We sell small camera drones to travellers and first-time pilots, and want a compact folding camera quadcopter for next season. It will be flown outdoors, and indoors with clip-on propeller guards.

1. Volume is 100,000 a year. Aim for a factory cost of 140 US dollars with battery and four guards.
2. It hovers for 30 minutes on one charge without guards. The user changes the battery without tools.
3. Take-off mass without guards should be under 250 g, where registration is easier. If both can't be had, flight time comes first. With guards, 320 g at most.
4. Folded by hand, without guards but with its blades on, it fits a pouch of 160 x 120 x 65 mm. Arms stay firmly open and shut after 3,000 folds.
5. The camera takes 12-megapixel pictures. They stay level and steady while the aircraft leans 15° any way, and the aim runs from 10° above the horizon to straight down.
6. Guards cover the outer side of every rotor and go on and off without tools. A level push of 8 N at the middle of a guard must neither reach the blades nor leave it bent.
7. It holds its place in a wind of 8 m/s.
8. A hard landing puts five times its full weight on any one point that touches the floor. The camera must never touch a flat floor.
9. It charges from an ordinary USB-C lead and records on a microSD card (15 x 11 x 1 mm), which the user can reach.
10. It works in dry air from 0 to 40 °C.

We are a consumer electronics maker with an assembly hall and a tool room. Our suppliers cover machining, sheet metal, castings, forgings, plastics, rubber, composites, sintered and printed parts, springs, circuit boards, finishing, and the usual catalogue parts.

---

**Thirty minutes sets the rotors and the pack**

Hovering 263 g takes 2.58 N. Through four discs of 119 mm (0.0445 m²) the ideal power is 2.58^1.5 / √(2 × 1.2 × 0.0445) = 12.7 W. I expect about 18.5 W at the shafts, 27.8 W from the pack, and 7 W more for electronics: 34.8 W, or 17.4 Wh for half an hour. Rotors of 100 mm would need about a fifth more rotor power and lose nearly five minutes. At 119 mm, front and rear tips already pass 7 mm apart in plan.

Two 18650 cells in series give 2 × 3.6 V × 2.8 Ah = 20.2 Wh and weigh 92 g. Cells of 2.4 Ah would save 4 g, but their 17.3 Wh would last 30 minutes only to an empty pack, with nothing left to land on. Both are catalogue cells, which serves the cost aim better than a pouch cell made for us. End to end they would take 130 mm, and with a 39 mm camera bay the body would pass the 160 mm limit. So they lie side by side in a hull 50 mm wide.

The cells weigh 4.6 g per watt-hour. Saving 13 g there would cost about 3 minutes, even with the lighter load, and leave under two after the 30 to land on. The brief puts flight time first, so I keep these cells for now, and the excess over 250 g stays open.

**Torque and wind**

Each rotor needs 4.6 W at about 8,730 rpm in hover, which is 0.005 N m. The motor gives 0.008 N m continuously and 0.016 N m at its peak. At 15,000 rpm thrust rises by (15,000 / 8,730)² = 3 times, to 1.9 N a rotor. That takes 3 × 0.005 = 0.015 N m, close to the peak, so it serves only for gusts. In a steady wind the continuous torque allows 0.008 / 0.005 = 1.6 times the hover thrust. Direct drive avoids gears. Stators and magnets are bought. The base and bell cap are turned from aluminium, because the bearing seats and the rotor's bore must run true.

**Arms that fold past each other**

The hinges on one side are 63.5 mm apart and the arms about 65 mm long, so each folded arm reaches the other's hinge. On one level they would lie side by side, and another 18.6 mm motor pod on each side would bring the folded width from 104 to 141 mm. The limit is 120.

So the front arms sit 25 mm higher. They fold rearward and the rear ones forward beneath them, with about 3.7 mm between the rear blades and the front arms. Legs under the front motors reach down to the floor. A folded front leg passes behind the rear hinge, so the rear arm must fold first.

**A hinge that holds against the rotor and the floor**

A plain friction joint would loosen with wear. Instead a spring presses a sliding cam onto a cam in the arm. The spring's rate is 79,000 × 0.8⁴ / (8 × 4.7³ × 2.5) = 15.6 N/mm, and 1.8 mm of squeeze gives 28 N. On 28° ramps at a 2.3 mm radius this holds the arm against its stop with 28 × tan 28° × 2.3 = 34 N mm. The rotor's reaction is 16 N mm at most.

A hard landing puts 5 × 2.8 = 14 N under one front leg, 76.5 mm from the hinge: 1.07 N m. One screw in a plastic ledge shouldn't carry that alone. The pin therefore stands on a plate in the frame, and its far end is held in the top shell or, at the rear, in the belly. Pin and cams are hardened stainless steel 420. At 400,000 of each a year, metal injection moulding forms the ramps and flats without milling. All four corners share one set of hinge parts, which also serves the cost aim.

The arms are moulded in PA6-GF30 as channels 9 mm wide with 0.9 mm walls. The open channel's section modulus is about 30 mm³, so the landing load gives under 30 MPa along the beam.

**A level picture, and room under it**

Cropping the picture electronically can't turn the lens straight down, and two axes leave small yaw jerks in the video. I use three bought hollow-shaft motors for yaw, roll and pitch. Pitch travels 35° up and 110° down against the body, and roll 35° each way. An imbalance of 15 g at 1 mm needs 0.00015 N m, and each motor gives 0.003.

The gimbal hangs on four silicone bellows. I estimate their natural frequency at 40 Hz, against 146 Hz from the rotors in hover. Looking down, the lens clears the floor by 7 mm, and about 4 mm remains under the camera at full roll.

**Guards that miss the body**

A closed ring round a rear rotor would come within 85 − 77 = 8 mm of the centre line, inside the hull. Each guard is therefore an arc of 127° on two spokes. The spokes run low under the blades and rise outside the tips. The rim lies level with the tips and about 13 mm outside them. The guard goes on from below and a hinged clasp shuts over the arm. Both are ABS, which bends enough for a snap.

**Shells and tooling**

At 100,000 a year the shells are injection moulded, in PC-ABS with walls of about 1 mm. The belly's end vents open downward, so they need no slides in the tool. Arms, covers and guards are handed and need four tools each. Clasp, motor and hinge parts are common to all corners.

**Power, heat and leads**

At 34.8 W the pack gives 4.8 A, and I allow 21 A at the peak. The cells are rated at 25 A, and fuse and plug at 30 A. Three leads from each motor run inside the arm, round the hinge sleeve and on to the drive board. Gimbal leads pass through the hollow shafts.

The processor gives off up to 2.5 W. A finned, die-cast spreader takes this heat and the radio's into air that enters behind the gimbal and leaves through the belly and tail. The motor bridges sit at the rear, over vents of their own.

The USB-C port is in the battery's tail, its mouth 0.15 mm under the skin, so the pack also charges outside the aircraft. The card slot is in the left flank, and its chamfers let a fingertip reach the card.

**Assembly and service**

Motors, covers and hinges are built onto the arms, and the arms go onto the frame. Gimbal, battery socket and top shell follow. The drive and core boards then go in from below, where the motor leads are soldered and the boards' plugs are pressed on. The belly closes with four screws, so service starts there. Blades come off with one shoulder screw each. The pack slides out rearward on a finger latch, and a rib keeps it from going in upside down.

**Check against the brief**

- **Cost:** not costed, so the 140 dollars aren't shown; parts, tooling and assembly must be priced before release. Catalogue cells, common hinge and motor parts and tools with few slides serve it.
- **Flight time:** to be tested. 20.2 Wh / 34.8 W is about 35 minutes to an empty pack, which leaves nearly five in reserve after the 30, since it must land with some charge left. With guards I expect about 29 minutes to an empty pack.
- **Battery change:** met, without tools.
- **Mass:** 250 g is missed, at 263 g. Either the mouldings and fittings must lose over 13 g, or the buyer must say whether lighter cells made for us, with under two minutes in reserve, will do. With guards it is 287 g, which meets 320 g.
- **Folded size:** met, about 137 x 104 x 56 mm with the blades laid back, against 160 x 120 x 65 mm. Guards must come off first.
- **3,000 folds:** to be tested.
- **Camera:** 12 megapixels met. The aim needs 25° up and 105° down at 15° of lean, and both are within the travel. Steadiness is to be tested. There is no brake, so the camera hangs loose when off.
- **Guards:** all four outer sides are covered and fitting needs no tools. The 8 N push is to be tested. I estimate that bending becomes permanent from 11 N and that 13 N reaches the blades. The rim's free end is weaker, at about 5.5 N upright.
- **Wind:** to be tested.
- **Landing:** the beam holds by calculation, with under 30 MPa where moist PA6-GF30 bears about 100 MPa. Hinges, frame ledges and rear feet are to be tested. Standing, the camera clears the floor by about 4 mm; how much of that a hard landing leaves, as arms and bellows give, is to be tested.
- **USB-C and microSD:** port and card slot are provided. The USB-C socket stands on the battery board and the card socket lies on the core board. Charging and recording are to be tested.
- **0 to 40 °C:** to be tested, above all the processor at 40 °C with the rotors stopped.

The aircraft has no obstacle sensing, so avoiding obstacles is left to the pilot.

design.py (build123d, millimetres) builds the pieces and their assembly, and ends with product, the parts list, where each made piece names the folder of its shop programs. Its other words: bodies: what moves as one, the first standing still; joins: how the copies of a body hold; joints: a tree, each at 0 in the pose drawn; stops: copies that meet at the end of a range; followers: pushed along until they touch; springs: their two ends; cables: drawn only; order: each copy with the way it comes from, and how far; show: about six seconds of the product at work; limbs: a latch, tab or flap that bends as part of its piece; yearly: how many are made in a year; spec: the ratings, loads, sizes and flows of such a product; drives: what moves each axis; tools: tool points with their payload; balances: it walks, flies, swims or balances. Part 1 of 3:

FILE: design.py
"""Compact folding camera quadcopter with four clip-on propeller guards. The nose points to -y, so its left side is +x."""

import math
from functools import cache
from types import SimpleNamespace

from build123d import *


ADD, CUT, KEEP = Mode.ADD, Mode.SUBTRACT, Mode.INTERSECT
ON_FLOOR = (Align.CENTER, Align.CENTER, Align.MIN)
DRAFT, SHUT_OFF = 0.7, 3  # degrees: on all mouldings, and at windows where the mould shuts on itself
WALL = 1.0
COVE, LEDGE_COVE, RIB_COVE = WALL / 2, 0.3, 0.4  # radii of the frame's inside corners, of those beside the front knuckles, and of the roots of the top shell's ribs, bosses and nose pad

# Small screws: M1.6 pan heads in metal, 1.7 tapping screws in plastic
M16, M16_PITCH, TAPPING_D, PILOT, CLEAR = 1.6, 0.35, 1.7, 1.35, 1.9
BOSS_D, HEAD_ROOM = 3.6, 3.7

# Heights of the body
BELLY_Z, SPLIT_Z, SEAM_Z = 5, 19, 44  # belly's underside, belly to frame, frame to top shell
FLOOR_Z, DECK_Z = 22.2, 38  # undersides of the battery floor and the nose deck
BULKHEAD_Y, BAY_Y, TAIL_Y = -41.2, -27.2, 48.6  # gimbal bay's back, battery bay's front, battery seam

# Outlines in plan, left halves from nose to tail: (x, y, corner radius)
NOSE = [(0, -81.1, 110), (23.3, -77.7, 1.5), (27.9, -50.4, 8), (32.5, -45.3, 5)]
SHOULDER = [(33.7, -34.5, 20), (32.8, -28.4, 5), (24.7, -17.4, 10)]
WAIST = [(24.3, 17.5, 100), (22.5, 39, 60)]
HULL = [(24.9, BULKHEAD_Y, 1.5), (24.9, -17.4, 100), (24.6, 17.5, 100), (22.8, 39, 60), (21.1, TAIL_Y, 0.6)]
FRONT_LUG = [(32.9, -41.6, 0), (35.7, -36.5, 6), (35.3, -29.8, 6), (24.4, -16.6, 0)]
REAR_EAR = [(22, 16.2, 0), (34.2, 23.6, 1.2), (32.4, 38.4, 1.6), (21.5, 41, 0)]
EAR_CORE = [(25.4, 20.2, 0.55), (32.8, 24.6, 0.55), (32.6, 25.8, 0.55), (25.4, 25.8, 0.55)]  # cores the ear out from below

# Top shell
CROWN_Z, CROWN_Y, CROWN_ALONG, CROWN_ACROSS = 52.2, -17, 750, 110  # summit and the two radii of the back
BEVEL_Z, BEVEL_IN, BEVEL_UP = 45.2, 7, 7.7  # the bevel round the back
PAD_FOOT = [(16.6, -75.8, 6.5), (20.8, -42, 8.5)]  # raised pad over the satellite antenna, at PAD_Z
PAD_TOP = [(12.2, -71.6, 4), (13.2, -48.8, 4)]
PAD_Z, PAD_RISE = (46.5, 56.4), 4.4
THUMB, THUMB_DEEP = [(11.4, -8.8, 5), (12.6, 26, 0)], 0.9  # recess ahead of the battery
THUMB_PLANE = Plane((0, 40, 49.8), x_dir=(1, 0, 0), z_dir=(0, 0.075, 1))
STRIP = [(2.1, -24.4, 1.7), (2.7, 0.5, 200), (2.1, 25.4, 1.7)]
TOP_SCREWS = [(side * x, y, z) for x, y, z in ((26, -45.8, DECK_Z + WALL), (19.2, 35.5, 43)) for side in (1, -1)]
TOP_SCREW_CORE_Z = 47.1  # their bosses are cored up to the wall
TAB_Y, PACK_RIB_Y = (-10, 12), (-20, -2, 16)  # shell's locating tabs, battery guide ribs
HOLD_DOWN_Y, HOLD_DOWN_PLAY, HOLD_DOWN_RAMP = (-23, TAIL_Y), 0.15, (5, 2.2)  # ribs over the battery, with a ramp at the tail
BAY_LEAD = (1.2, 0.6)  # chamfer round the bay's mouth: length, depth

# Arms, in the frame of a left arm: x along the beam from the hinge, z up from its underside
ARM_WALL, BEAM_W, BEAM_H, KNUCKLE_H, POD_H = 0.9, 9, 8.6, 10, 6
ARM_COVE = ARM_WALL / 2  # radius of the channel's inside corners
KNUCKLE_R, SLEEVE_R, POD_R, LEG_NOSE = 6.2, 3.9, 9.3, 13.6
FRONT = SimpleNamespace(hinge=(29, -33.5, 33.8), motor=(88, -63), heading=-22.5, fold=113, offset=-2.1, bend=0, plate=105, post=(7.1, 167, 227), guard=-14, rim=74.2, splay=(0, 10),
                        recess=[(11.6, -0.3, 0.3), (6.6, -0.6, 0.3), (8.8, -4.9, 0.3)], slit=43)
REAR = SimpleNamespace(hinge=(29.5, 30, 8.8), motor=(85, 63), heading=31.5, fold=-116, offset=2.8, bend=-7, plate=121.5, post=(7.4, 156, 204), guard=13, rim=75, splay=(-11, 0),
                       recess=[(6.1, 4.4, 0.3), (4.5, -1.8, 0.3), (8.6, -0.7, 0.3)], slit=-50)
BEND_X, CREASE_X, CREASE_SLANT, CREASE_H = 37, 11.6, 30, 11.3  # knee of the rear beam; step on the front beam
RECESS_DEEP, SLIT_R, SLIT, EYE_AT, EYE_D = 0.7, 4.6, (1.1, 2.6), (6.4, -4.4), 1.1  # on each root: a three-cornered recess and a slit beside the sleeve (slit: its heading); in front an eye too
RECESS_FLANK = 50  # slope of the wall's inner face round that recess, from upright
STOP_H, WEB_T, WEB_ANGLES = 4, 0.95, (0, 50)  # the post that ends the fold (post: its radius and the headings of its faces), and the knuckle's webs that meet it
COVER_X, COVER_SCREW_X, WELL_D, WELL_Z = 9, 21, 5.4, 2.6
WELL_LEAD = 0.3  # chamfer on the cover's screw wells, which clears the channel's round corners
LEG_CORE, LEG_RIB = 24, ((4.6, 5.35), (11.5, 3.1))  # depth of the antenna's room; ends of a rib from a motor screw's well to the leg, from the motor

# Hinge cartridge, z from the plate's face; its cams, flats and spring are packed with PTFE grease
PIN_D, PIN_FLATS, PIN_LONG, PLATE_T, PLATE_CLAMP, PLATE_ARM, PLATE_R = 3.6, 2.6, 10, 2, 1.3, 6.1, (2.8, 2)
CAM_D, CAM_FLATS, CAM_Z, CAM_T, CAM_RISE, CAM_SLOPE, CAM_HALF = 5.6, 4.8, 0.9, 1, 0.8, 28, 57
RIDGE_Z, RIDGE_TIP, CAM_LIFT = 2.2, 0.4, 0.5
BORE_D, WASHER_D, WASHER_Z, WASHER_WEB = 5.95, 5.8, 9.2, 0.7
CUP_D, CUP_Z, CUP_BORE, CUP_SEAT_D = 5, 12, 3.4, 5.1  # the washer's neck, which bears in the top shell or the belly, so that the pin is held at both ends
SPRING_D, SPRING_WIRE, SPRING_COILS, SPRING_FREE = 5.5, 0.8, 2.5, 7
SPRING_Z = RIDGE_Z + CAM_RISE + CAM_T
SPRING_FITTED = WASHER_Z - SPRING_Z

# Rotor motor, z from its mounting face
MOTOR_D, MOTOR_H = 17.6, 10
SPIGOT_D, SPIGOT_H, FLANGE_T, STATOR_SEAT_D, TUBE_D, TUBE_Z = 7, 0.8, 2.2, 7.4, 6.4, 7.3
MOUNT_R, MOUNT_ANGLES, LEAD_HOLE_D, LEAD_ANGLE = 5.5, (60, 180, 300), 2.8, 120
BEARING = SimpleNamespace(bore=2, outer=5, wide=2.5)  # MR52ZZ
BEARING_Z, BEARING_SEAT_D, TUBE_BORE = (-SPIGOT_H, TUBE_Z - BEARING.wide), 4.99, 4.2  # N7 seats
STATOR_D, STATOR_Z, STATOR_H, END_TURN, TEETH, POLES = 14, 3.1, 3, 0.55, 9, 12
RING_Z, RING_H, RING_BORE, AIR_GAP, MAGNET_Z, MAGNET_H = 2.6, 6, 16.4, 0.2, 2.8, 3.6
CAP_Z, HUB_D, WINDOW_R, SPOKE_W, BLADE_BOSS_R, WINDOW_CORNER = 7.6, 2.9, (2.1, 7.3), 1, 1.9, 0.8
SHAFT_D, SHAFT_Z, SHAFT_LEAD, CLIP_GROOVE, CLIP_T = 1.99, (-2.3, MOTOR_H), 0.3, 1.5, 0.4  # groove for DIN 6799 1.5
SHIM = (3, 2.05, 0.2)  # keeps the clip off the bearing's outer ring
CLIP_Z = BEARING_Z[0] - SHIM[2] - CLIP_T - 0.025
SHAFT_SEAT_D, SHAFT_SEAT_Z = 2.02, TUBE_Z + 0.3  # pressed into the bell's reamed bore as far as sets the end play

# Blades: (x from the screw, half chord in plan, pitch angle, height of the chord's middle, thickness)
BLADE_SCREW_R, ROOT_R, ROOT_T, ROOT_PLAY = 5.2, 3, 1.5, 0.1
SHOULDER_D, BLADE_HEAD, BLADE_THREAD, THREAD_RELIEF = 2.8, (4, 1.2), 2.3, (1.7, 0.6)
BLADE = [(1.5, 2.4, 0, 0.75, 1.2), (3.8, 3.7, 5, 0.95, 1.25), (5.8, 4.4, 10, 1.3, 1.2), (8.8, 5.5, 15, 2, 1.15), (12.8, 6.4, 18, 2.55, 1.1),
         (17.8, 7, 18.5, 2.6, 1.1), (22.8, 7.2, 18, 2.6, 1.05), (28.8, 7, 16.5, 2.6, 1), (34.8, 6.5, 14.5, 2.6, 1), (40.8, 5.7, 13, 2.6, 0.95),
         (46.8, 4.5, 11.5, 2.6, 0.9), (50.8, 3.5, 10.5, 2.6, 0.9), (54.3, 2.4, 10, 2.6, 0.9)]
CAMBER, NOSE_T, TAIL_T = 0.035, 0.6, 0.25  # thickness at the leading and at the trailing edge
TAIL_RUN, TAIL_WALL = 1, 0.84  # the tail tapers over this length from the least wall that fills

# Guards
GUARD_GAP, GUARD_WALL, GUARD_Z, CRADLE_H = 0.15, 1.3, -1.5, 4.5
RIM_SECTION, RIM_Z, RIM_HALF, SPOKE_HALF = (1.9, 1.6), 18.7, 63.4, 44.5  # the rim stands at the height of the blade tips
SPOKE_ROOT = (10, 1.5)  # radius and height at which a spoke leaves the cradle
SPOKE_KNEES = [(14, 2.4, 12), (4.6, RIM_Z, 5)]  # it stays low under the blades and rises outside their tips: way from the rim, height, radius
SPOKE_HALF_W, SPOKE_HALF_H, SPOKE_BLEND = 1.6, (2.8, 2.5, 1.4), (5, 2.6)  # half depths at cradle, knee and rim; length and added half width of the blend into the rim
COLLAR_X, COLLAR_LONG, CHEEK_H, LUG_T = -21.6, 12, 7, 1.8  # from the motor along the beam
CLASP_PIN, CLASP_PIN_D, CLASP_PIN_SEAT, CLASP_PIN_LONG = (8.4, 7.2), 1.2, 1.19, 10
CLASP_T, CLASP_EYE, CLASP_BARB, CLASP_OPEN = 1.4, 1.7, 0.8, 180
CLASP_LAND, CLASP_ROOM = (3, 1.2), 0.2  # two hard rails back the pad: place and width; their room over the arm lets the barb be pressed past its edge
CLASP_PAD, CLASP_PAD_SQUEEZE = (4, 10, 1), 0.3  # foam between them that keeps the hook drawn up

# Battery
CELL_D, CELL_L, CELL_X, CELL_Y, CELL_Z = 18.4, 65, 9.25, -20.5, 33.7
PACK_R, PACK_WALL, PACK_Y, PACK_PLAY, PACK_LEAD = 10.4, 1.05, (-26.8, 50.4), 0.25, (2.6, 1.5)  # lead: length and depth of the chamfer on its nose
LATCH_W, LATCH_T, LATCH_Y, LATCH_TAPER_Y = 7, (2.4, 1.6), (28, 54), (35, 44)  # the tongue thins toward its barb
BARB_Y, BARB_H, LATCH_LIFT = (42.2, 45.2), 1.4, 5.2
BARB_ROOM = 0.45  # behind the barb in the frame's slot, as its corner swings rearward while the tongue is bent
PACK_NOSE_T, BULKHEAD_T = 1.3, 1.4  # the wall that holds the plug; the flange that shuts the tail cap, which is shear-welded on it all round
STRAP_T, STRAP_W, STRAP_L, TAB_X, TAB_SLOT = 0.2, 6, 2 * CELL_X + 6, 14, (0.7, 6.7)  # the tabs stand through plated slots of the board
CELL_BUTTON, CELL_RING = (6.6, 1.2), (17.4, 9, 0.3)
CAP_ROWS = [(0, 20.8, 22.3, 47.7), (2, 20.6, 22.35, 47.5), (4, 19.9, 22.5, 47.2), (5.8, 18.4, 22.9, 46.7), (7.2, 16, 23.7, 45.8), (8, 12.5, 25, 44.4)]  # (from the seam, half width, bottom, top)
CAP_GAP, PORT_Z, PORT_H, PORT_SUNK = 0.25, 35.6, 7, 0.15  # USB Type-C: a plug seats if the receptacle's mouth is no more than 0.45 under the skin
BOARD_T = 1
PACK_BOARD_Y = TAIL_Y + CAP_GAP + CAP_ROWS[-1][0] - PORT_SUNK - PORT_H - BOARD_T
PACK_BOARD_RESTS, PACK_BOARD_POST_X = ((5.8, 7.4), (16.9, 0)), 17.2  # ribs of the case ahead of the board (x, height of their tips), posts of the cap behind it
PLUG = SimpleNamespace(wide=12, high=5, tongue=(9, 2.4, 4), lip=0.7, screw=(9.6, -31.2))

# Boards, heat spreader and belly fittings
BOARD_Z = 15
CORE_HALF = [(16.5, -39, 1), (16.5, -18, 1), (21.5, -18, 1), (21.5, 7.5, 1)]
CORE_PLAN = CORE_HALF[:2] + [(23.4, -18, 1), (23.4, 7.5, 1)] + [(-x, y, r) for x, y, r in CORE_HALF[::-1]]  # wider at the left, where it carries the card socket out to the wall
DRIVE_PLAN = [(20.5, 8.5, 1), (20.5, 33, 1), (17, 33, 1), (17, 39.5, 1), (12.5, 39.5, 1), (12.5, 46.5, 1)]  # notched for the driver of the top shell's rear screws
CORE_SCREWS = [(13.5, -24), (-13.5, -24), (0, 4.3)]
DRIVE_SCREWS = [(17.5, 11.7), (-17.5, 11.7), (9.3, 43.3), (-9.3, 43.3)]
BELLY_SCREWS = [(side * x, y) for x, y in ((20.2, -23), (16.5, 43.5)) for side in (1, -1)]
PROCESSOR_AT, PROCESSOR, THERMAL_PAD_T, PAD_SQUEEZE = (0, -10.5), (12, 1.2), 1, 0.25
RADIO_AT = (0, -25)
THERMAL_PADS = [(PROCESSOR_AT, 0, 0.8), (RADIO_AT, PROCESSOR[1], 0.3)]  # under processor and radio: place, height of its seat, height of its rim
SPREADER_PLAN, SPREADER_T, FIN_X, FIN_H = [(12, -33.2, 2), (12, 2, 2)], 1.2, (-10.5, -7, -3.5, 0, 3.5, 7, 10.5), 5.3
SPREADER_BOSS_D = 4.8
SPREADER_Z = BOARD_Z - PROCESSOR[1] - THERMAL_PAD_T + PAD_SQUEEZE
SHIELD_W, SHIELD_H, SHIELD_T, SHIELD_WALL, SHIELD_VENT = 11.6, 1.8, 0.2, 10.6, (1, 5)  # can over the radio; vent size and pitch
VENTS = [(0, y, 26, 6) for y in (-28, -20, -12, -4)] + [(side * 13, y, 9, 2.2) for side in (1, -1) for y in (23, 28, 33)]  # in the floor, under the fins and under the motor bridges
GILL_X, GILL_W, GILL_Z, GILL_DEEP = (-8.5, 0, 8.5), 7, 12.5, 2.2  # inlets behind the gimbal and outlets in the tail
FOOT_AT, FOOT = (9, 42), (4.6, 7)
SENSOR_Y, SENSOR_Z, SENSOR_SCREW_X, SENSOR_WINDOW = 15, 10.2, 9.5, (14, 8, 0.5)
BUTTON_Y, BUTTON_D, BUTTON_PLAY, SWITCH_TRAVEL, SWITCH = 32, 7, 0.3, 0.25, (4.2, 3.2, 1.6, 2.5)
BUTTON_KEY = (5.7, 1.8)  # reach and width of the key that runs in a slot of the button's guide
CARD_Y, CARD_X, CARD_SLOT, CARD_Z, CARD_LEAD = -6.4, 24.4, 11.8, (16.05, 17.85), 0.55  # for a microSD card, 15 x 11 x 1; x: its edge when it is locked
CARD_SKIN = HULL[1][0] - 0.15
CARD_SOCKET, CARD_MOUTH_X = (15, 14, 1.8), 23.2  # length, width, height; where its mouth lies
SATELLITE_AT, SATELLITE, SATELLITE_SCREW_X, PATCH = (0, -60.5, 48.4), (27.4, 20, 0.8), 11.2, (18, 2)

# Gimbal, its three axes meeting at GIMBAL_AT
GIMBAL_AT = (0, -66, 19.5)
GIMBAL_MOTOR_D, GIMBAL_MOTOR_H, GIMBAL_SCREW_R, M14, M14_PITCH = 13, 6, 3.8, 1.4, 0.3
GIMBAL_BORE = 3  # passes the leads with their plugs on, which are 2.2 x 1 end on
SPIGOT, DOWEL_D, SPIGOT_PLAY = (4.4, 0.8), 1, 0.06  # each face of a motor has a spigot and one dowel
YOKE_T, YOKE_RIB, YAW_REACH, ROLL_REACH, PITCH_REACH = 1.3, 2.5, 20, 14, 12
DAMPERS, DAMPER_H, DAMPER_WALL = [(side * x, y) for x, y in ((16.5, -72), (20.5, -54)) for side in (1, -1)], 4, 0.6
DAMPER_D, DAMPER_FOOT, DAMPER_NECK, DAMPER_BORE = 6.8, 5, 3.4, 1.3  # the bellows, its stems in the deck and in the plate, its vent
END_STOP_D, YAW_STOP_AT, ROLL_STOP_R, ROLL_STOP_LONG = 2.4, (15.2, GIMBAL_AT[1] + 13.8), 10.4, 7.5  # pegs that the yokes meet 5 degrees past their ranges, so that the cables can't wind up
GIMBAL_PLATE_Z = DECK_Z + WALL + DAMPER_H
YAW_DROP = GIMBAL_PLATE_Z - GIMBAL_MOTOR_H - GIMBAL_AT[2]
CAMERA, CAMERA_R, BARREL_D, LENS_D, LENS_X, CAMERA_SCREWS = (18, 16, 9), 4, 11.4, 8, 12.5, [(-5.6, 4.6), (-5.6, -4.6)]  # length, height, half width
IMAGER_X, IMAGER, LENS_HOLDER, IMAGER_PLAY = -1.4, (1, 12), (4, 10), 0.05  # the camera module's board and lens holder: thickness, side


# ---------------------------------------------------------------- sketch helpers
def outline(corners, inset=0.0, z=0.0, least=0.25):
    """A face at height z through corners (x, y, radius), drawn in by inset; round corners keep the least radius."""
    if sum(a[0] * b[1] - b[0] * a[1] for a, b in zip(corners, corners[1:] + corners[:1])) < 0:
        corners = corners[::-1]
    points, arcs, edges = [Vector(x, y, z) for x, y, _ in corners], [], []
    for before, at, after, (_, _, radius) in zip(points[-1:] + points, points, points[1:] + points[:1], corners):
        a, b = (at - before).normalized(), (after - at).normalized()
        turn = math.atan2(a.cross(b).Z, a.dot(b))
        tip = at + Vector(-a.Y - b.Y, a.X + b.X) * (inset / (1 + a.dot(b)))
        r = max(radius - math.copysign(1, turn) * inset, min(radius, least)) if radius else 0
        reach = r * math.tan(abs(turn) / 2)
        arcs.append((tip - a * reach, tip + (b - a).normalized() * (r / math.cos(turn / 2) - r) if r else None, tip + b * reach))
    for (start, middle, end), following in zip(arcs, arcs[1:] + arcs[:1]):
        if middle is not None:
            edges.append(Edge.make_three_point_arc(start, middle, end))
        if (following[0] - end).length > 1e-5:
            edges.append(Edge.make_line(end, following[0]))
    return Face(Wire(edges))


def both_sides(half):
    return half + [(-x, y, r) for x, y, r in half[::-1] if x]


def handed(corners, side):
    return [(side * x, y, r) for x, y, r in corners]


def rect(x, y, wide, long, r=0.0):
    return [(x + i * wide / 2, y + j * long / 2, r) for i, j in ((-1, -1), (1, -1), (1, 1), (-1, 1))]


def polar(r, angle, centre=(0, 0)):
    return centre[0] + r * math.cos(math.radians(angle)), centre[1] + r * math.sin(math.radians(angle))


def sector(centre, r, start, end):
    return [(*centre, 0), *((*polar(r, start + (end - start) * k / 4, centre), 0) for k in range(5))]


def tangent(centre, r, heading):
    """The line that touches a circle lying to its left."""
    return polar(r, heading - 90, centre), heading


def crossings(lines):
    """Corners where each line ((point, heading), radius) meets the next."""
    corners = []
    for ((p, a), radius), ((q, b), _) in zip(lines, lines[1:] + lines[:1]):
        ux, uy = polar(1, b)
        corners.append((*polar(((q[0] - p[0]) * uy - (q[1] - p[1]) * ux) / math.sin(math.radians(b - a)), a, p), radius))
    return corners


def lean(height, draft=DRAFT):
    return abs(height) * math.tan(math.radians(draft))


def prism(corners, z0, z1, mode=ADD, inset=0.0, draft=DRAFT, on=Plane.XY, least=0.25):
    """A drafted extrusion: the outline holds at z0 and draws in toward z1."""
    if not draft:
        return extrude(on * outline(corners, inset, min(z0, z1), least), abs(z1 - z0), dir=on.z_dir, mode=mode)
    return loft([on * outline(corners, inset, z0, least), on * outline(corners, inset + lean(z1 - z0, draft), z1, least)], ruled=True, mode=mode)


def peg(x, y, d, z0, z1, mode=ADD, draft=DRAFT, on=Plane.XY):
    """A drafted boss or hole: d across at z0, narrowing toward z1."""
    base, axis, high = on.from_local_coords((x, y, z0)), on.z_dir * math.copysign(1, z1 - z0), abs(z1 - z0)
    seat = Plane(base, x_dir=on.x_dir, z_dir=axis)
    return extrude(seat * Face(Wire.make_circle(d / 2)), high, dir=axis, taper=draft, mode=mode)


def pocket(corners, mouth, floor, inset=0.0, draft=DRAFT):
    """The room of a drafted pocket, with its floor's corners rounded."""
    with BuildPart() as part:
        prism(corners, mouth, floor, inset=inset, draft=draft, least=COVE + 0.05)
        fillet(part.faces().sort_by(Axis.Z)[-1 if floor > mouth else 0].edges(), COVE)
    return part.part


def boss(x, y, d, root, tip):
    """A drafted boss that hangs under a wall at height root, with a round foot."""
    r, foot = d / 2, d / 2 + COVE + 0.05
    with BuildPart() as part:
        turned([(0, tip), (r - lean(root - tip), tip), (r, root, COVE), (foot, root), (foot, root + 0.3), (0, root + 0.3)])
    return Pos(x, y) * part.part


def across(corners, half, mode=ADD, on=Plane.YZ):
    """A side view run straight through, half to each side."""
    return extrude(on * outline(corners, z=-half), 2 * half, dir=on.z_dir, mode=mode)


def turned(points, mode=ADD):
    """A half section (radius, z) revolved about z."""
    return revolve(Plane.XZ * outline([(*p, 0)[:3] for p in points]), Axis.Z, mode=mode)


def sharp_edges(shape, hollow=False):
    """The edges at which two faces meet at a ridge, or else in a hollow, and turn by more than 30 degrees."""
    sides = {}
    for face in shape.faces():
        for edge in face.edges():
            sides.setdefault(edge, []).append((face.normal_at(edge @ 0.5), edge % 0.5))
    return ShapeList(edge for edge, ((normal, way), *others) in sides.items() for other, _ in others
                     if normal.get_angle(other) > 30 and (normal.cross(other).dot(way) < 0) == hollow)


def other_hand(piece):
    with BuildPart() as part:
        mirror(piece, about=Plane.XZ)
    return part.part


# ---------------------------------------------------------------- top shell and strip
SHELL_PLAN = both_sides(NOSE + SHOULDER + WAIST + [(18.1, 64, 0)])


@cache
def crown(rise=0.0):
    """All that lies under the doubly curved back, raised by rise."""
    top = CROWN_Z + rise
    spine = Axis((0, CROWN_Y, CROWN_Z - CROWN_ALONG), (1, 0, 0))
    with BuildPart() as part:
        with BuildSketch(Plane.XZ.offset(-CROWN_Y)) as section:
            with BuildLine():
                edge = top - (CROWN_ACROSS + rise) + math.sqrt((CROWN_ACROSS + rise) ** 2 - 45**2)
                ThreePointArc((-45, edge), (0, top), (45, edge))
                Polyline((45, edge), (45, 30), (-45, 30), (-45, edge))
            make_face()
        revolve(section.sketch.face().rotate(spine, -7), spine, 14)
    return part.part


def edges_on_crown(part, rise):
    """The border of the largest face that lies on the crown raised by rise."""
    def height(p):
        return CROWN_Z + rise - p.X**2 / (2 * CROWN_ACROSS) - (p.Y - CROWN_Y) ** 2 / (2 * CROWN_ALONG)
    faces = [f for f in part.faces() if all(abs(v.Z - height(v)) < 0.25 for v in f.vertices())]
    return max(faces, key=lambda f: f.area).outer_wire().edges()


@cache
def back(depth=0.0):
    """The top shell's skin as a solid, or what lies depth under it."""
    slope = math.hypot(BEVEL_IN, BEVEL_UP) / BEVEL_UP
    knee = BEVEL_Z - depth * (slope - 1) * BEVEL_UP / BEVEL_IN
    levels = [(depth - depth / 5, SEAM_Z - 14 * depth), (depth + 0.05, knee), (depth + BEVEL_IN, knee + BEVEL_UP)]
    with BuildPart() as pad:
        loft([outline(both_sides(half), depth * 1.25, z) for half, z in zip((PAD_FOOT, PAD_TOP), PAD_Z)], ruled=True)
        add(crown(PAD_RISE - depth), mode=KEEP)
        fillet(edges_on_crown(pad, PAD_RISE - depth), 2.4 - depth)
    with BuildPart() as thumb:
        prism(both_sides(THUMB), 1.2 - depth, -1.9 - depth, inset=-2.4 - depth * 0.3, draft=62, on=THUMB_PLANE)
        add(crown(-THUMB_DEEP - depth), mode=CUT)
    with BuildPart() as part:
        loft([outline(SHELL_PLAN, inset, z, 1.3) for inset, z in levels], ruled=True)
        add(crown(-depth), mode=KEEP)
        fillet([e for e in edges_on_crown(part, -depth) if e.center().Y < 56], 1.1)
        add(pad.part)
        if not depth:
            fillet(sharp_edges(part, hollow=True), RIB_COVE)
        add(thumb.part, mode=CUT)
    return part.part


@cache
def make_top_shell():
    (sx, sy, sz), root = SATELLITE_AT, PAD_Z[1] + 1
    (front, tail), (ramp, rise), held = HOLD_DOWN_Y, HOLD_DOWN_RAMP, CELL_Z + PACK_R + HOLD_DOWN_PLAY
    with BuildPart() as inside:  # the left half's hold-down rib and bosses
        prism(rect(CELL_X, (front + tail + WALL) / 2, 0.8, tail + WALL - front), held, root, draft=-0.55)
        across([(tail - ramp, held, 0), (tail + ramp, held, 0), (tail + ramp, held + rise, 0), (tail, held + rise, 0)], 20, CUT)
        for x, y, z in TOP_SCREWS[::2]:
            peg(0, 0, BOSS_D, z, root, draft=-DRAFT, on=Plane((x, y, 0), x_dir=(-1, 0, 0)))
        peg(*FRONT.hinge[:2], CUP_SEAT_D + 2.3, SEAM_Z, root, draft=-DRAFT)
        peg(sx + SATELLITE_SCREW_X, sy, BOSS_D - 0.2, sz + SATELLITE[2], root, draft=-DRAFT)
    with BuildPart() as room:
        add(back(WALL))
        add(inside.part, mode=CUT)
        split(bisect_by=Plane.YZ)
        fillet([e for e in sharp_edges(room) if inside.part.distance_to(e @ 0.5) < 0.01 and e.center().Z > SEAM_Z + 0.1], RIB_COVE)
        for y in TAB_Y:
            prism(rect(21.75, y, 2.5, 0.9), SEAM_Z - 1.2, root, CUT, draft=-0.55)
        mirror(about=Plane.YZ)
    with BuildPart() as seats:  # for the front hinges' washers
        for side in (1, -1):
            peg(side * FRONT.hinge[0], FRONT.hinge[1], CUP_SEAT_D, SEAM_Z, root, draft=0.55)
        add(back(WALL - 0.1), mode=KEEP)
    with BuildPart() as part:
        add(back())
        prism(SHELL_PLAN, SEAM_Z, DECK_Z, inset=WALL + 0.2, draft=0)  # stock for the bosses and tabs that reach below the seam
        add(room.part, mode=CUT)
        prism(rect(0, TAIL_Y + 20, 80, 40), SEAM_Z - 4, CROWN_Z + 2, CUT, draft=0)
        prism(both_sides(STRIP), CROWN_Z - 4, CROWN_Z + 1, CUT, draft=0)
        add(seats.part, mode=CUT)
        for x, y, z in TOP_SCREWS:
            peg(x, y, PILOT, z, TOP_SCREW_CORE_Z, CUT, draft=0)
        for side in (1, -1):
            peg(sx + side * SATELLITE_SCREW_X, sy, PILOT, sz + SATELLITE[2], sz + 5.1, CUT, draft=0)
    return part.part


def make_strip():
    with BuildPart() as flange:
        prism(both_sides(STRIP), CROWN_Z + 1, CROWN_Z - 6, inset=-1.6, draft=0)
        add(crown(-WALL - 0.05), mode=KEEP)
    with BuildPart() as part:
        prism(both_sides(STRIP), CROWN_Z - 6, CROWN_Z + 1, inset=0.12, draft=0)
        add(crown(0.1), mode=KEEP)
        add(flange.part)
        add(crown(-2 * WALL - 0.15), mode=CUT)
    return part.part


# ---------------------------------------------------------------- frame
HULL_PLAN = both_sides(HULL)
LUG_Z = (FRONT.hinge[2] - PLATE_T - PLATE_CLAMP, FRONT.hinge[2] - 0.2)  # the ledge under each front hinge
EAR_Z = SPLIT_Z + 4.4
EAR_SEAT_Z = REAR.hinge[2] + KNUCKLE_H + PLATE_T + PLATE_CLAMP
NOSE_ROOM = both_sides(NOSE[:-1] + [(33.4, -44.3, 1.9), (27.8, BULKHEAD_Y, 0), (20, BULKHEAD_Y, 0), (17, BULKHEAD_Y + WALL + 0.1, 0)])
CHIMNEY_Z = 42  # the rear top screws reach their ledges through the battery floor


def plate_plan(centre=(0, 0), heading=0.0):
    """Hinge plate: a hub on the axis and an eye for its screw."""
    eye = polar(PLATE_ARM, heading, centre)
    taper = math.degrees(math.asin((PLATE_R[0] - PLATE_R[1]) / PLATE_ARM))
    return crossings([(tangent(eye, PLATE_R[1], heading + a), PLATE_R[1]) for a in (taper, 90)]
                     + [(tangent(centre, PLATE_R[0], heading + a), PLATE_R[0]) for a in (180 - taper, 270)])


def hinge_screw_at(arm):
    return polar(PLATE_ARM, arm.plate, arm.hinge)


def stop_post(arm, side, foot, tip, draft):
    """The post that a knuckle meets at both ends of its swing: a piece of a ring round the hinge sleeve."""
    with BuildPart() as part:
        prism(handed(sector(arm.hinge[:2], *arm.post), side), foot, tip, draft=draft)
        peg(side * arm.hinge[0], arm.hinge[1], 2 * SLEEVE_R + 0.7, foot, tip, CUT, draft=-DRAFT)
    return part.part


def arm_window(side):
    """The room that a front arm sweeps through."""
    edge = polar(BEAM_W / 2 - FRONT.offset + 0.25, FRONT.heading - 90, FRONT.hinge)
    return handed([(*polar(-8, FRONT.heading, edge), 0), (*polar(16, FRONT.heading, edge), 0), (42, -10, 0), (19, -10, 0)], side)


def knuckle_well(side):
    return [(side * x, y, 5 if x > FRONT.hinge[0] else 1) for x, y, _ in rect(FRONT.hinge[0] + 0.7, FRONT.hinge[1], 2 * KNUCKLE_R + 2.2, 2 * KNUCKLE_R + 0.8)]


def socket_well(mode=ADD):
    """The way down through the deck and the bay's front wall for the battery socket."""
    return prism(rect(0, BAY_Y - 3, PLUG.wide + 3.6, 9), DECK_Z + WALL + 1, CELL_Z - PLUG.high / 2 - 1.3, mode, draft=SHUT_OFF)


def chimney(x, y, top, depth):
    """The way up to a rear top screw's ledge, reaching to depth under the hull's skin."""
    with BuildPart() as part:
        prism(rect(x + math.copysign(1.4, x), y, 8, 4.8), top, SPLIT_Z + 1, draft=-SHUT_OFF)
        prism(HULL_PLAN, SPLIT_Z, top + 1, KEEP, inset=depth, draft=0.55)
    return part.part


def on_ledge(edge):
    """Whether an edge lies on a front hinge's ledge, ahead of the knuckle or behind it."""
    return abs(edge.center().Z - LUG_Z[1]) < 0.01 and abs(edge.center().Y - FRONT.hinge[1]) > KNUCKLE_R


def step_profile(depth):
    """Side view of the room under the battery floor and the nose deck, grown by depth."""
    return [(-60, 10, 0), (60, 10, 0), (60, FLOOR_Z + depth, 0), (BAY_Y - 1.1 + depth, FLOOR_Z + depth, 0), (BAY_Y - 1.35 + depth, DECK_Z + depth, 0), (-60, DECK_Z + depth, 0)]


@cache
def make_frame():
    gx, gy, _ = GIMBAL_AT
    deck, floor = DECK_Z + WALL, FLOOR_Z + WALL
    with BuildPart() as under:
        prism(HULL_PLAN, SPLIT_Z - 1, DECK_Z + 1, inset=WALL + 0.2, least=COVE + 0.1)
        across(step_profile(0), 30, KEEP)
        fillet(sharp_edges(under).filter_by_position(Axis.Z, SPLIT_Z, SEAM_Z), COVE)
    with BuildPart() as bay:
        prism(both_sides(HULL[:-1] + [(20, TAIL_Y + 10, 0)]), SEAM_Z + 1, floor, inset=WALL + 0.5, draft=0.55, least=COVE + 0.2)
        across([(-60, 10, 0), (BAY_Y + 0.1, 10, 0), (BAY_Y - 0.25, deck, 0), (-60, deck, 0)], 30, CUT)
        for side in (1, -1):
            for y in PACK_RIB_Y:
                prism(rect(side * (CELL_X + PACK_R + 3.65), y, 7, 1.35), floor - 1, CELL_Z + 2, CUT, draft=0.55)
        fillet([e for e in sharp_edges(bay) if e.center().Z < SEAM_Z and e.center().Y < TAIL_Y + 9], COVE)
    with BuildPart() as ear:
        prism(REAR_EAR, SPLIT_Z, EAR_Z, draft=3)
        fillet([e for e in ear.faces().sort_by(Axis.Z)[-1].edges() if e.center().X > 23], 0.8)
        split(bisect_by=Plane.YZ.offset(22.3))
    with BuildPart() as part:
        # nose, shoulders and the chin under them
        prism(both_sides(NOSE + FRONT_LUG), SEAM_Z, LUG_Z[0])
        prism(rect(0, -30.8, 50.4, 24.4), DECK_Z, SPLIT_Z)
        fillet([e for e in sharp_edges(part, hollow=True) if abs(e.center().X) > 20], COVE)
        across([(-90, 20, 0), (-50, 20, 0), (-50, LUG_Z[0] - 1, 0), (-58, LUG_Z[0] + 1.2, 12), (-76, 36, 12), (-90, 36.4, 0)], 40, CUT)
        for side in (1, -1):
            prism(arm_window(side), LUG_Z[1], SEAM_Z + 1, CUT, draft=-SHUT_OFF)
        # hull with its rear ears
        prism(HULL_PLAN, SPLIT_Z, SEAM_Z)
        add(ear.part)
        mirror(ear.part, about=Plane.YZ)
        fillet(sharp_edges(part, hollow=True).filter_by_position(Axis.Y, REAR_EAR[0][1], TAIL_Y), COVE)
        # rooms
        add(pocket(NOSE_ROOM, SPLIT_Z - 1, DECK_Z, WALL + 0.1, 0.55), mode=CUT)
        add(pocket(NOSE_ROOM, SEAM_Z, deck, WALL), mode=CUT)
        add(under.part, mode=CUT)
        add(bay.part, mode=CUT)
        # hinge seats
        for side in (1, -1):
            prism(rect(side * 23.6, FRONT.hinge[1] - 1.7, 4.4, 7.4), LUG_Z[1], LUG_Z[0])
            prism(knuckle_well(side), LUG_Z[1], SEAM_Z + 1, CUT, draft=-SHUT_OFF)
            prism(rect(side * 21.4, FRONT.hinge[1] - 1.7, 6, 8.2), DECK_Z - 1, deck + 1, CUT, draft=0)  # leads drop through the deck
            add(stop_post(FRONT, side, LUG_Z[1], LUG_Z[1] + STOP_H, SHUT_OFF))
            add(stop_post(REAR, side, SPLIT_Z, SPLIT_Z - STOP_H, 0.55))
            prism(rect(side * 22.7, REAR.hinge[1] - 0.8, 1.6, 4.8), FLOOR_Z, SPLIT_Z)
            for arm, face, seat in ((FRONT, LUG_Z[1], FRONT.hinge[2] - PLATE_T), (REAR, SPLIT_Z, REAR.hinge[2] + KNUCKLE_H + PLATE_T)):
                prism(handed(plate_plan(arm.hinge, arm.plate), side), face, seat, CUT, inset=-0.06, draft=0)
                x, y = hinge_screw_at(arm)
                peg(side * x, y, CLEAR, seat - 2, seat + 2, CUT, draft=0)
            x, y = hinge_screw_at(REAR)
            peg(side * x, y, HEAD_ROOM, EAR_Z + 0.1, EAR_SEAT_Z, CUT)
            add(pocket(handed(EAR_CORE, side), SPLIT_Z, EAR_Z - 1.2), mode=CUT)
        fillet(sharp_edges(part, hollow=True).filter_by(on_ledge), LEDGE_COVE)
        # top shell's screws
        for x, y, z in TOP_SCREWS[2:]:
            prism(rect(x + math.copysign(0.25, x), y, 5.5, 4.6), CHIMNEY_Z, z)
            add(chimney(x, y, CHIMNEY_Z, WALL + 0.26), mode=CUT)
        for x, y, z in TOP_SCREWS:
            peg(x, y, CLEAR, z - 2, z + 1, CUT, draft=0)
        # bosses for boards and belly
        for x, y in CORE_SCREWS + DRIVE_SCREWS + BELLY_SCREWS:
            add(boss(x, y, BOSS_D + 0.1, FLOOR_Z, BOARD_Z + BOARD_T))
            peg(x, y, PILOT + 0.05, BOARD_Z + BOARD_T, FLOOR_Z - 0.4, CUT, draft=0.55)
        # battery socket and latch
        socket_well(CUT)
        for side in (1, -1):
            peg(side * PLUG.screw[0], PLUG.screw[1], BOSS_D, DECK_Z + 0.3, DECK_Z - 3.6)
            peg(side * PLUG.screw[0], PLUG.screw[1], PILOT, DECK_Z - 4, deck + 1, CUT, draft=0)
        prism(rect(0, (sum(BARB_Y) + BARB_ROOM - PACK_PLAY) / 2, LATCH_W + 1, BARB_Y[1] - BARB_Y[0] + PACK_PLAY + BARB_ROOM), FLOOR_Z - 0.5, floor + 0.5, CUT, draft=0)
        long, deep = BAY_LEAD
        mouth = CELL_X + PACK_R + 0.15
        across([(TAIL_Y - long, floor, 0), (TAIL_Y + long, floor - 2 * deep, 0), (TAIL_Y + long, floor, 0)], mouth - 0.3, CUT)
        prism(both_sides([(mouth, TAIL_Y - long, 0), (mouth + 2 * deep, TAIL_Y + long, 0)]), floor, SEAM_Z + 1, CUT, draft=-0.55)
        # the card slot's upper lip
        lip = [(-WALL, SPLIT_Z), (-WALL, CARD_Z[1]), (-CARD_LEAD, CARD_Z[1]), (0, CARD_Z[1] + CARD_LEAD), (0, SPLIT_Z)]
        across([(CARD_SKIN + x, z, 0) for x, z in lip], CARD_SLOT / 2 - 0.15, on=Plane.XZ.offset(-CARD_Y))
        # gimbal opening, damper holes, cable hole
        prism(rect(gx, gy + 2.5, 22, 24, 5), DECK_Z - 0.5, deck + 0.5, CUT, draft=0)
        prism(rect(0, -37.6, 12, 3.4, 1), DECK_Z - 0.5, deck + 0.5, CUT, draft=0)
        for x, y in DAMPERS:
            peg(x, y, DAMPER_FOOT, DECK_Z - 0.5, deck + 0.5, CUT, draft=0)
        for side in (1, -1):
            add(boss(side * YAW_STOP_AT[0], YAW_STOP_AT[1], END_STOP_D, DECK_Z, GIMBAL_PLATE_Z - GIMBAL_MOTOR_H - YOKE_RIB))
    return part.part


# ---------------------------------------------------------------- belly and its fittings
BELLY_PLAN = both_sides([(25, BULKHEAD_Y, 3), *HULL[1:-1], (*HULL[-1][:2], 3)])
BELLY_EAR_Z = (REAR.hinge[2] - 2.6, REAR.hinge[2] - 0.2)


@cache
def tub(depth=0.0):
    """The belly's skin as a solid, or what lies depth inside it."""
    with BuildPart() as part:
        prism(BELLY_PLAN, SPLIT_Z + depth, BELLY_Z + depth, inset=depth, draft=1.5)
        fillet(part.faces().sort_by(Axis.Z)[0].edges(), 2.5 - depth)
    return part.part


def belly_window(side):
    return rect(side * (REAR.hinge[0] + 0.6), REAR.hinge[1], 2 * KNUCKLE_R + 6, 2 * KNUCKLE_R + 1, 2.5)


def foot(side):
    return rect(side * FOOT_AT[0], FOOT_AT[1], *FOOT, 2)


def gills(mode=ADD):
    """Windows through the belly's two ends, open downward so that they need no slides."""
    return [prism(rect(x, y, GILL_W, 2 * GILL_DEEP), BELLY_Z - 0.1, GILL_Z, mode, draft=SHUT_OFF) for x in GILL_X for y in (BULKHEAD_Y, TAIL_Y)]


def card_notch():
    """Open to the rim, where the frame's lip shuts it; its sill is chamfered for a fingertip."""
    notch = [(-2, CARD_Z[0]), (-CARD_LEAD, CARD_Z[0]), (CARD_LEAD, CARD_Z[0] - 2 * CARD_LEAD), (1, SPLIT_Z + 1), (-2.5, SPLIT_Z + 1)]
    with BuildPart() as part:
        across([(CARD_SKIN + x, z, 0) for x, z in notch], CARD_SLOT, on=Plane.XZ.offset(-CARD_Y))
        prism(rect(CARD_SKIN, CARD_Y, 8, CARD_SLOT), CARD_Z[0] - 3 * CARD_LEAD, SPLIT_Z + 2, KEEP, draft=-SHUT_OFF)
    return part.part


@cache
def make_belly():
    floor = BELLY_Z + WALL
    with BuildPart() as part:
        add(tub())
        for side in (1, -1):
            prism(rect(side * (REAR.hinge[0] - 1.8), REAR.hinge[1], 2 * KNUCKLE_R + 2.8, 2 * KNUCKLE_R, 5.6), BELLY_EAR_Z[1], BELLY_EAR_Z[0], draft=3)
            prism(foot(side), BELLY_Z + 0.5, 0, draft=4)
        add(tub(WALL), mode=CUT)
        for side in (1, -1):
            prism(belly_window(side), BELLY_EAR_Z[1], SPLIT_Z + 1, CUT, draft=-SHUT_OFF)
            peg(side * REAR.hinge[0], REAR.hinge[1], CUP_SEAT_D, BELLY_EAR_Z[1], BELLY_EAR_Z[0] - 0.1, CUT, draft=0)  # seat of the hinge's washer
            prism(foot(side), floor, 1.2, CUT, inset=WALL, draft=4)
            peg(side * SENSOR_SCREW_X, SENSOR_Y, BOSS_D + 0.1, floor - 0.3, SENSOR_Z)
            peg(side * SENSOR_SCREW_X, SENSOR_Y, PILOT, SENSOR_Z, floor, CUT, draft=0)
        for x, y in BELLY_SCREWS:
            peg(x, y, HEAD_ROOM + 2.2, floor - 0.5, BOARD_Z + BOARD_T)
            peg(x, y, HEAD_ROOM + 0.25, BELLY_Z - 0.1, BOARD_Z, CUT)
            peg(x, y, CLEAR, BOARD_Z - 1, BOARD_Z + 2, CUT, draft=0)
        for vent in VENTS:
            prism(rect(*vent, 1), BELLY_Z - 0.5, floor + 0.5, CUT, draft=0)
        gills(CUT)
        # downward sensors' window, button guide, card slot
        prism(rect(0, SENSOR_Y, SENSOR_WINDOW[0] + 2.4, SENSOR_WINDOW[1] + 2.4, 3), floor - 0.3, floor + SENSOR_WINDOW[2])
        prism(rect(0, SENSOR_Y, SENSOR_WINDOW[0] + 0.2, SENSOR_WINDOW[1] + 0.2, 2.1), BELLY_Z - 0.1, BELLY_Z + SENSOR_WINDOW[2] + 0.05, CUT, draft=0)
        prism(rect(0, SENSOR_Y, SENSOR_WINDOW[0] - 2.4, SENSOR_WINDOW[1] - 2.4, 1), BELLY_Z, floor + 1, CUT, draft=0)
        peg(0, BUTTON_Y, BUTTON_D + 4.3, floor - 0.3, floor + 3)
        peg(0, BUTTON_Y, BUTTON_D + 2.25, floor + 3, floor, CUT, draft=0)
        prism(rect(BUTTON_KEY[0] - 0.5, BUTTON_Y, 3, BUTTON_KEY[1] + 0.4), floor, floor + 3.5, CUT, draft=-DRAFT)
        peg(0, BUTTON_Y, BUTTON_D + 0.25, BELLY_Z - 0.5, floor + 0.5, CUT, draft=0)
        add(card_notch(), mode=CUT)
    return part.part


def make_button():
    """Clear, so that it is the status lamp's light guide too."""
    top = BOARD_Z - SWITCH[3] - BUTTON_PLAY - BELLY_Z
    with BuildPart() as part:
        turned([(0, 0), (BUTTON_D / 2, 0, 0.4), (BUTTON_D / 2, WALL), (BUTTON_D / 2 + 1, WALL), (BUTTON_D / 2 + 1, 3.4), (BUTTON_D / 2, 3.4),
                (BUTTON_D / 2 - 0.1, 2), (1.3, 2), (1.1, top), (0, top)])
        prism(rect(BUTTON_KEY[0] - 0.8, 0, 1.6, BUTTON_KEY[1]), WALL, 2.2, draft=0)
    return part.part


def make_sensor_window():
    with BuildPart() as part:
        extrude(outline(rect(0, 0, *SENSOR_WINDOW[:2], 2)), SENSOR_WINDOW[2])
    return part.part


def make_heat_spreader():
    """z = 0 is the face against the processor's thermal pad."""
    rise = BOARD_Z - SPREADER_Z
    with BuildPart() as part:
        prism(both_sides(SPREADER_PLAN), 0, -SPREADER_T, draft=3)
        for x, y in CORE_SCREWS:
            peg(x, y, 6, 0, -SPREADER_T, draft=3)
            peg(x, y, SPREADER_BOSS_D, 0, rise, draft=3)
        for at, seat, rim in THERMAL_PADS:  # the rims keep the pads from creeping out
            prism(rect(*at, PROCESSOR[0] + 3.2, PROCESSOR[0] + 3.2, 2), 0, seat + rim, draft=3)
            prism(rect(*at, PROCESSOR[0] + 0.4, PROCESSOR[0] + 0.4, 0.5), seat, seat + rim, CUT, draft=-5)
        for x in FIN_X:
            start = -19.5 if abs(x) > 9 else SPREADER_PLAN[0][1] + 1.2
            prism(rect(x, (start + 0.6) / 2, 1.4, 0.6 - start, 0.45), -SPREADER_T, -SPREADER_T - FIN_H, draft=2)
        fillet([e for wire in max(part.faces().filter_by(Axis.Z).group_by(Axis.Z)[1], key=lambda f: f.area).inner_wires() for e in wire.edges()], 0.5)
        for x, y in CORE_SCREWS:
            peg(x, y, CLEAR, -SPREADER_T, rise, CUT, draft=0)
    return part.part


def make_shield_can():
    """z = 0 is the outside of its lid; the four walls are folded up from it."""
    outer, inner = SHIELD_W / 2, SHIELD_W / 2 - SHIELD_T
    section = [(outer, 0, 2 * SHIELD_T), (outer, SHIELD_H, 0), (inner, SHIELD_H, 0), (inner, SHIELD_T, SHIELD_T)]
    with BuildPart() as part:
        for plane in (Plane.YZ, Plane.XZ):
            across(both_sides(section), SHIELD_WALL / 2, on=plane)
        with GridLocations(SHIELD_VENT[1], SHIELD_VENT[1], 2, 2):
            Hole(SHIELD_VENT[0] / 2)
    return part.part


def make_thermal_pad():
    with BuildPart() as part:
        extrude(outline(rect(0, 0, PROCESSOR[0], PROCESSOR[0], 1)), THERMAL_PAD_T)
    return part.part


# ---------------------------------------------------------------- bare boards
PACK_BOARD_PLAN = both_sides([(4.3, -6.4, 0.6), (4.3, -8.9, 0.6), (18.1, -8.9, 8.4), (18.1, 8.9, 8.4)])
SATELLITE_PLAN = rect(0, 0, *SATELLITE[:2], 4)
SATELLITE_SCREWS = [(SATELLITE_SCREW_X, 0), (-SATELLITE_SCREW_X, 0)]


def board(plan, holes, thickness):
    with BuildPart() as part:
        extrude(outline(plan), thickness)
        with Locations(*holes):
            Hole(CLEAR / 2)
    return part.part


def make_core_board():
    return board(CORE_PLAN, CORE_SCREWS, BOARD_T)


def make_drive_board():
    return board(both_sides(DRIVE_PLAN), DRIVE_SCREWS, BOARD_T)


def make_battery_board():
    with BuildPart() as part:
        with BuildSketch():
            add(outline(PACK_BOARD_PLAN))
            with GridLocations(2 * TAB_X, 0, 2, 1):
                SlotOverall(*TAB_SLOT[::-1], rotation=90, mode=CUT)
        extrude(amount=BOARD_T)
    return part.part


def make_satellite_board():
    return board(SATELLITE_PLAN, SATELLITE_SCREWS, SATELLITE[2])


# ---------------------------------------------------------------- arms
def motor_at(arm):
    dx, dy = arm.motor[0] - arm.hinge[0], arm.motor[1] - arm.hinge[1]
    return polar(math.hypot(dx, dy), math.degrees(math.atan2(dy, dx)) - arm.heading)


def collar_at(arm):
    """Where the guard's collar sits on the beam's middle line."""
    return polar(motor_at(arm)[0] + COLLAR_X - BEND_X, arm.bend, (BEND_X, arm.offset))

def pod_lines(arm):
    """Round the pod, from the beam's forward edge to its rearward edge."""
    pod, knee = motor_at(arm), (BEND_X, arm.offset)
    fore, aft = tangent(knee, BEAM_W / 2, arm.bend), tangent(knee, BEAM_W / 2, arm.bend + 180)
    if arm is FRONT:
        return [(fore, 5), (tangent(pod, POD_R, -55), POD_R), (tangent(pod, POD_R, 24), 3), (tangent(pod, LEG_NOSE, 90), 3),
                (tangent(pod, POD_R, 156), POD_R), (tangent(pod, POD_R, 188), 10), (aft, 0)]
    return [(fore, 5), *((tangent(pod, POD_R, a), POD_R) for a in (-52, 40, 130)), (tangent(pod, POD_R, 218), 5), (aft, 40)]


def arm_plan(arm):
    hub, knee = (0, 0), (BEND_X, arm.offset)
    if arm is FRONT:
        lines = pod_lines(arm)
        lines[-1] = (lines[-1][0], 8)
        return crossings(lines + [(tangent(hub, KNUCKLE_R, a), KNUCKLE_R) for a in (145, 215, 280)] + [(tangent(hub, KNUCKLE_R, 350), 8)])
    root = [(tangent(knee, BEAM_W / 2, 180), 3), *((tangent(hub, KNUCKLE_R, a), KNUCKLE_R) for a in (205, 270, 340)), (tangent(hub, KNUCKLE_R, 50), 4),
            (tangent(knee, BEAM_W / 2, 0), 40)]
    return crossings(pod_lines(arm) + root)


def arm_profile(arm, depth=0.0):
    """Side view of the beam's back, or of what lies depth under it."""
    pod = motor_at(arm)[0]
    root = CREASE_H if arm is FRONT and not depth else KNUCKLE_H - depth
    slope = [(20, root, 60), (36, BEAM_H - depth, 60)] if arm is FRONT else [(9, root, 60), (32, BEAM_H - depth, 60)]
    return [(-10, -2, 0), (-10, root, 0), *slope, (pod - 14 - depth * 0.4, BEAM_H - depth, 2.2), (pod - 10 - depth * 0.4, POD_H - depth, 2.2), (90, POD_H - depth, 0), (90, -2, 0)]


def swing_ends(arm):
    """Headings of the knuckle's two faces that meet the frame's post: that of the open arm, then that of the folded one."""
    first, last = (heading - arm.heading for heading in arm.post[1:])
    return (last, first - arm.fold) if arm.fold > 0 else (first, last - arm.fold)


def post_foot(arm):
    return LUG_Z[1] - arm.hinge[2] if arm is FRONT else SPLIT_Z - arm.hinge[2]


def swing_cut(arm, mode=CUT, top=12):
    """The sector of a knuckle in which the post and the leads lie."""
    return prism(sector((0, 0), KNUCKLE_R + 3, *sorted(swing_ends(arm))), -1, top, mode, inset=-lean(post_foot(arm) + 1, SHUT_OFF), draft=SHUT_OFF)


def cam_heading(arm):
    """Which way the lobes of the arm's cam point, in the arm's frame."""
    return arm.plate - arm.heading - math.copysign(CAM_HALF, arm.fold)


def cartridge_plane(arm):
    """The knuckle's face that bears on the hinge plate, z into the knuckle."""
    return Plane((0, 0, 0 if arm is FRONT else KNUCKLE_H), x_dir=polar(1, cam_heading(arm)), z_dir=(0, 0, 1 if arm is FRONT else -1))


def mounts(arm):
    return [polar(MOUNT_R, a, motor_at(arm)) for a in MOUNT_ANGLES]


def cover_screw_at(arm):
    return COVER_SCREW_X, arm.offset - 0.7


@cache
def channel(front, depth):
    """What lies depth under an arm's skin."""
    arm = FRONT if front else REAR
    with BuildPart() as part:
        prism(arm_plan(arm), -1, 12, inset=depth - lean(1, 1), draft=1)
        across(arm_profile(arm, depth), 30, KEEP, Plane.XZ)
    return part.part


def under_recess(arm, depth, mode=ADD):
    """The wall that follows the recess on an arm's root, depth thick; its flanks slope into the channel's roof."""
    return prism(arm.recess, KNUCKLE_H - RECESS_DEEP - depth, KNUCKLE_H - depth + 0.1, mode, inset=-depth / 2, draft=-RECESS_FLANK)


def hinge_sleeve(foot, mode=ADD):
    return peg(0, 0, 2 * SLEEVE_R + 0.1, KNUCKLE_H, foot, mode, draft=0.55)


def arm_room(front):
    """The channel less the hinge sleeve, the cover screw's boss, and the webs that tie the wall to the sleeve where the open arm meets the post. Its corners are rounded."""
    arm = FRONT if front else REAR
    with BuildPart() as part:
        add(channel(front, ARM_WALL))
        for angle, thick in zip(WEB_ANGLES, (2 * WEB_T + 2 * lean(post_foot(arm), SHUT_OFF), WEB_T)):
            web = Plane((0, 0, 0), x_dir=polar(1, swing_ends(arm)[0] + math.copysign(angle, arm.fold)))
            prism(rect(6, 0, 5, thick), -1, KNUCKLE_H, CUT, inset=lean(1, 0.55), draft=-0.55, on=web)
        hinge_sleeve(-1, CUT)
        peg(*cover_screw_at(arm), BOSS_D, BEAM_H + (1 if front else 0.3), WELL_Z, CUT)
        fillet(sharp_edges(part).filter_by_position(Axis.Z, 0, KNUCKLE_H), ARM_COVE)
        under_recess(arm, ARM_WALL, CUT)
    return part.part


@cache
def left_arm(front):
    arm = FRONT if front else REAR
    pod, socket = motor_at(arm), cartridge_plane(arm)
    with BuildPart() as part:
        prism(arm_plan(arm), 0, 12, draft=1)
        across(arm_profile(arm), 30, KEEP, Plane.XZ)
        tops = [f for f in part.faces() if f.normal_at().Z > 0.5]
        fillet([e for f in tops for e in f.edges() if sum(e in g.edges() for g in tops) == 1], 0.9)
        if front:  # the root dips under the top shell
            crease = Plane((CREASE_X, arm.offset, 0), x_dir=polar(1, -CREASE_SLANT), z_dir=polar(1, -CREASE_SLANT - 90))
            across([(-25, KNUCKLE_H, 0), (0, KNUCKLE_H, 0), (6.4, 2 * CREASE_H - KNUCKLE_H, 0), (-25, 14, 0)], 20, CUT, crease)
        prism(arm.recess, KNUCKLE_H - RECESS_DEEP, KNUCKLE_H + 2, CUT, draft=-SHUT_OFF)
        add(arm_room(front), mode=CUT)
        prism(rect(SLIT_R, 0, *SLIT, 0.5), KNUCKLE_H - 2, KNUCKLE_H + 1, CUT, draft=0, on=Plane((0, 0, 0), x_dir=polar(1, arm.slit)))
        if front:
            peg(*EYE_AT, EYE_D, KNUCKLE_H - 2, KNUCKLE_H + 1, CUT, draft=0)
        swing_cut(arm)
        # hinge sleeve with the cam's keyed seat
        hinge_sleeve(0)
        peg(0, 0, BORE_D, KNUCKLE_H, CAM_Z + CAM_T, CUT, draft=0.55, on=socket)
        with BuildSketch(socket.offset(CAM_Z)):
            Circle(CAM_D / 2 + 0.06)
            Rectangle(CAM_FLATS + 0.12, CAM_D + 1, mode=KEEP)
        extrude(amount=CAM_T, mode=CUT)
        peg(0, 0, PIN_D + 0.1, -1, CAM_Z, CUT, draft=0, on=socket)
        # motor seat
        for (x, y), d in [(pod, SPIGOT_D + 0.1), (polar(MOUNT_R + 0.3, LEAD_ANGLE, pod), LEAD_HOLE_D), *((at, CLEAR) for at in mounts(arm))]:
            peg(x, y, d, POD_H - 2, POD_H + 1, CUT, draft=0)
        peg(*cover_screw_at(arm), PILOT, WELL_Z, WELL_Z + 5, CUT, draft=0)
    return part.part


def leg_sections(depth=0.0, down=FRONT.hinge[2]):
    """Top and lower outline of a front leg, depth under its skin."""
    x, y = motor_at(FRONT)
    top, sole = (7.4, 12.45, 4.6, 2.9), (9.3, 11.9, 2.7, 1.9)  # inner and outer face, half widths there
    faces = []
    for z in (0.3 + depth, -down):
        inner, outer, wide, narrow = (a + (b - a) * -z / FRONT.hinge[2] for a, b in zip(top, sole))
        faces.append(outline([(x + inner, y - wide, 0.6), (x + outer, y - narrow, 0.6), (x + outer, y + narrow, 0.6), (x + inner, y + wide, 0.6)], depth, z))
    return faces


def screw_well(top):
    foot, tip = ARM_WALL / 2, WELL_D / 2 - lean(top - ARM_WALL / 2 - WELL_LEAD)
    with BuildPart() as part:
        turned([(0, foot), (WELL_D / 2, foot), (tip, top - WELL_LEAD), (tip - WELL_LEAD, top), (0, top)])
    return part.part


@cache
def left_cover(front):
    """Shuts the channel and the pod from below."""
    arm = FRONT if front else REAR
    wells = [(at, POD_H - ARM_WALL) for at in mounts(arm)] + [(cover_screw_at(arm), WELL_Z)]
    with BuildPart() as part:
        prism(arm_plan(arm), 0, ARM_WALL, inset=ARM_WALL + 0.15, draft=0)
        prism(rect(COVER_X - 20, 0, 40, 40), -1, 2, CUT, draft=0)
        if front:
            loft(leg_sections(), ruled=True)
            loft(leg_sections(ARM_WALL, LEG_CORE), ruled=True, mode=CUT)
            for side in (1, -1):
                start, end = (Vector(*motor_at(arm)) + Vector(x, side * y) for x, y in LEG_RIB)
                prism(rect(0, 0, (end - start).length, ARM_WALL + 0.05), ARM_WALL / 2, POD_H - ARM_WALL - 0.15, draft=0.55, on=Plane((start + end) / 2, x_dir=end - start, z_dir=(0, 0, 1)))
        for (x, y), top in wells:
            add(Pos(x, y) * screw_well(top))
            peg(x, y, HEAD_ROOM - 0.1, 0, top - 1, CUT)
            peg(x, y, CLEAR, 0, top, CUT, draft=0)
    return part.part


def make_front_left_arm():
    return left_arm(True)


def make_front_right_arm():
    return other_hand(left_arm(True))


def make_rear_left_arm():
    return left_arm(False)


def make_rear_right_arm():
    return other_hand(left_arm(False))


def make_front_left_leg_cover():
    return left_cover(True)


def make_front_right_leg_cover():
    return other_hand(left_cover(True))


def make_rear_left_cover():
    return left_cover(False)


def make_rear_right_cover():
    return other_hand(left_cover(False))


# ---------------------------------------------------------------- hinge cartridge
PIN_THREAD = 3.8


def make_hinge_pin():
    with BuildPart() as part:
        prism(plate_plan(), 0, -PLATE_T, draft=0)
        turned([(0, 0), (PIN_D / 2, 0), (PIN_D / 2, PIN_LONG - 0.3), (PIN_D / 2 - 0.3, PIN_LONG), (0, PIN_LONG)])
        with Locations(*((side * (PIN_FLATS / 2 + 1), 0, CAM_Z + 0.8) for side in (1, -1))):
            Box(2, 4, PIN_LONG, align=ON_FLOOR, mode=CUT)
        peg(PLATE_ARM, 0, M16, 0, -PLATE_T, CUT, draft=0)
        peg(0, 0, M16, PIN_LONG, PIN_LONG - PIN_THREAD, CUT, draft=0)
        turned([(0, PIN_LONG), (0.625, PIN_LONG), (0.625, PIN_LONG - PIN_THREAD - 0.8), (0, PIN_LONG - PIN_THREAD - 1.175)], CUT)
    return part.part
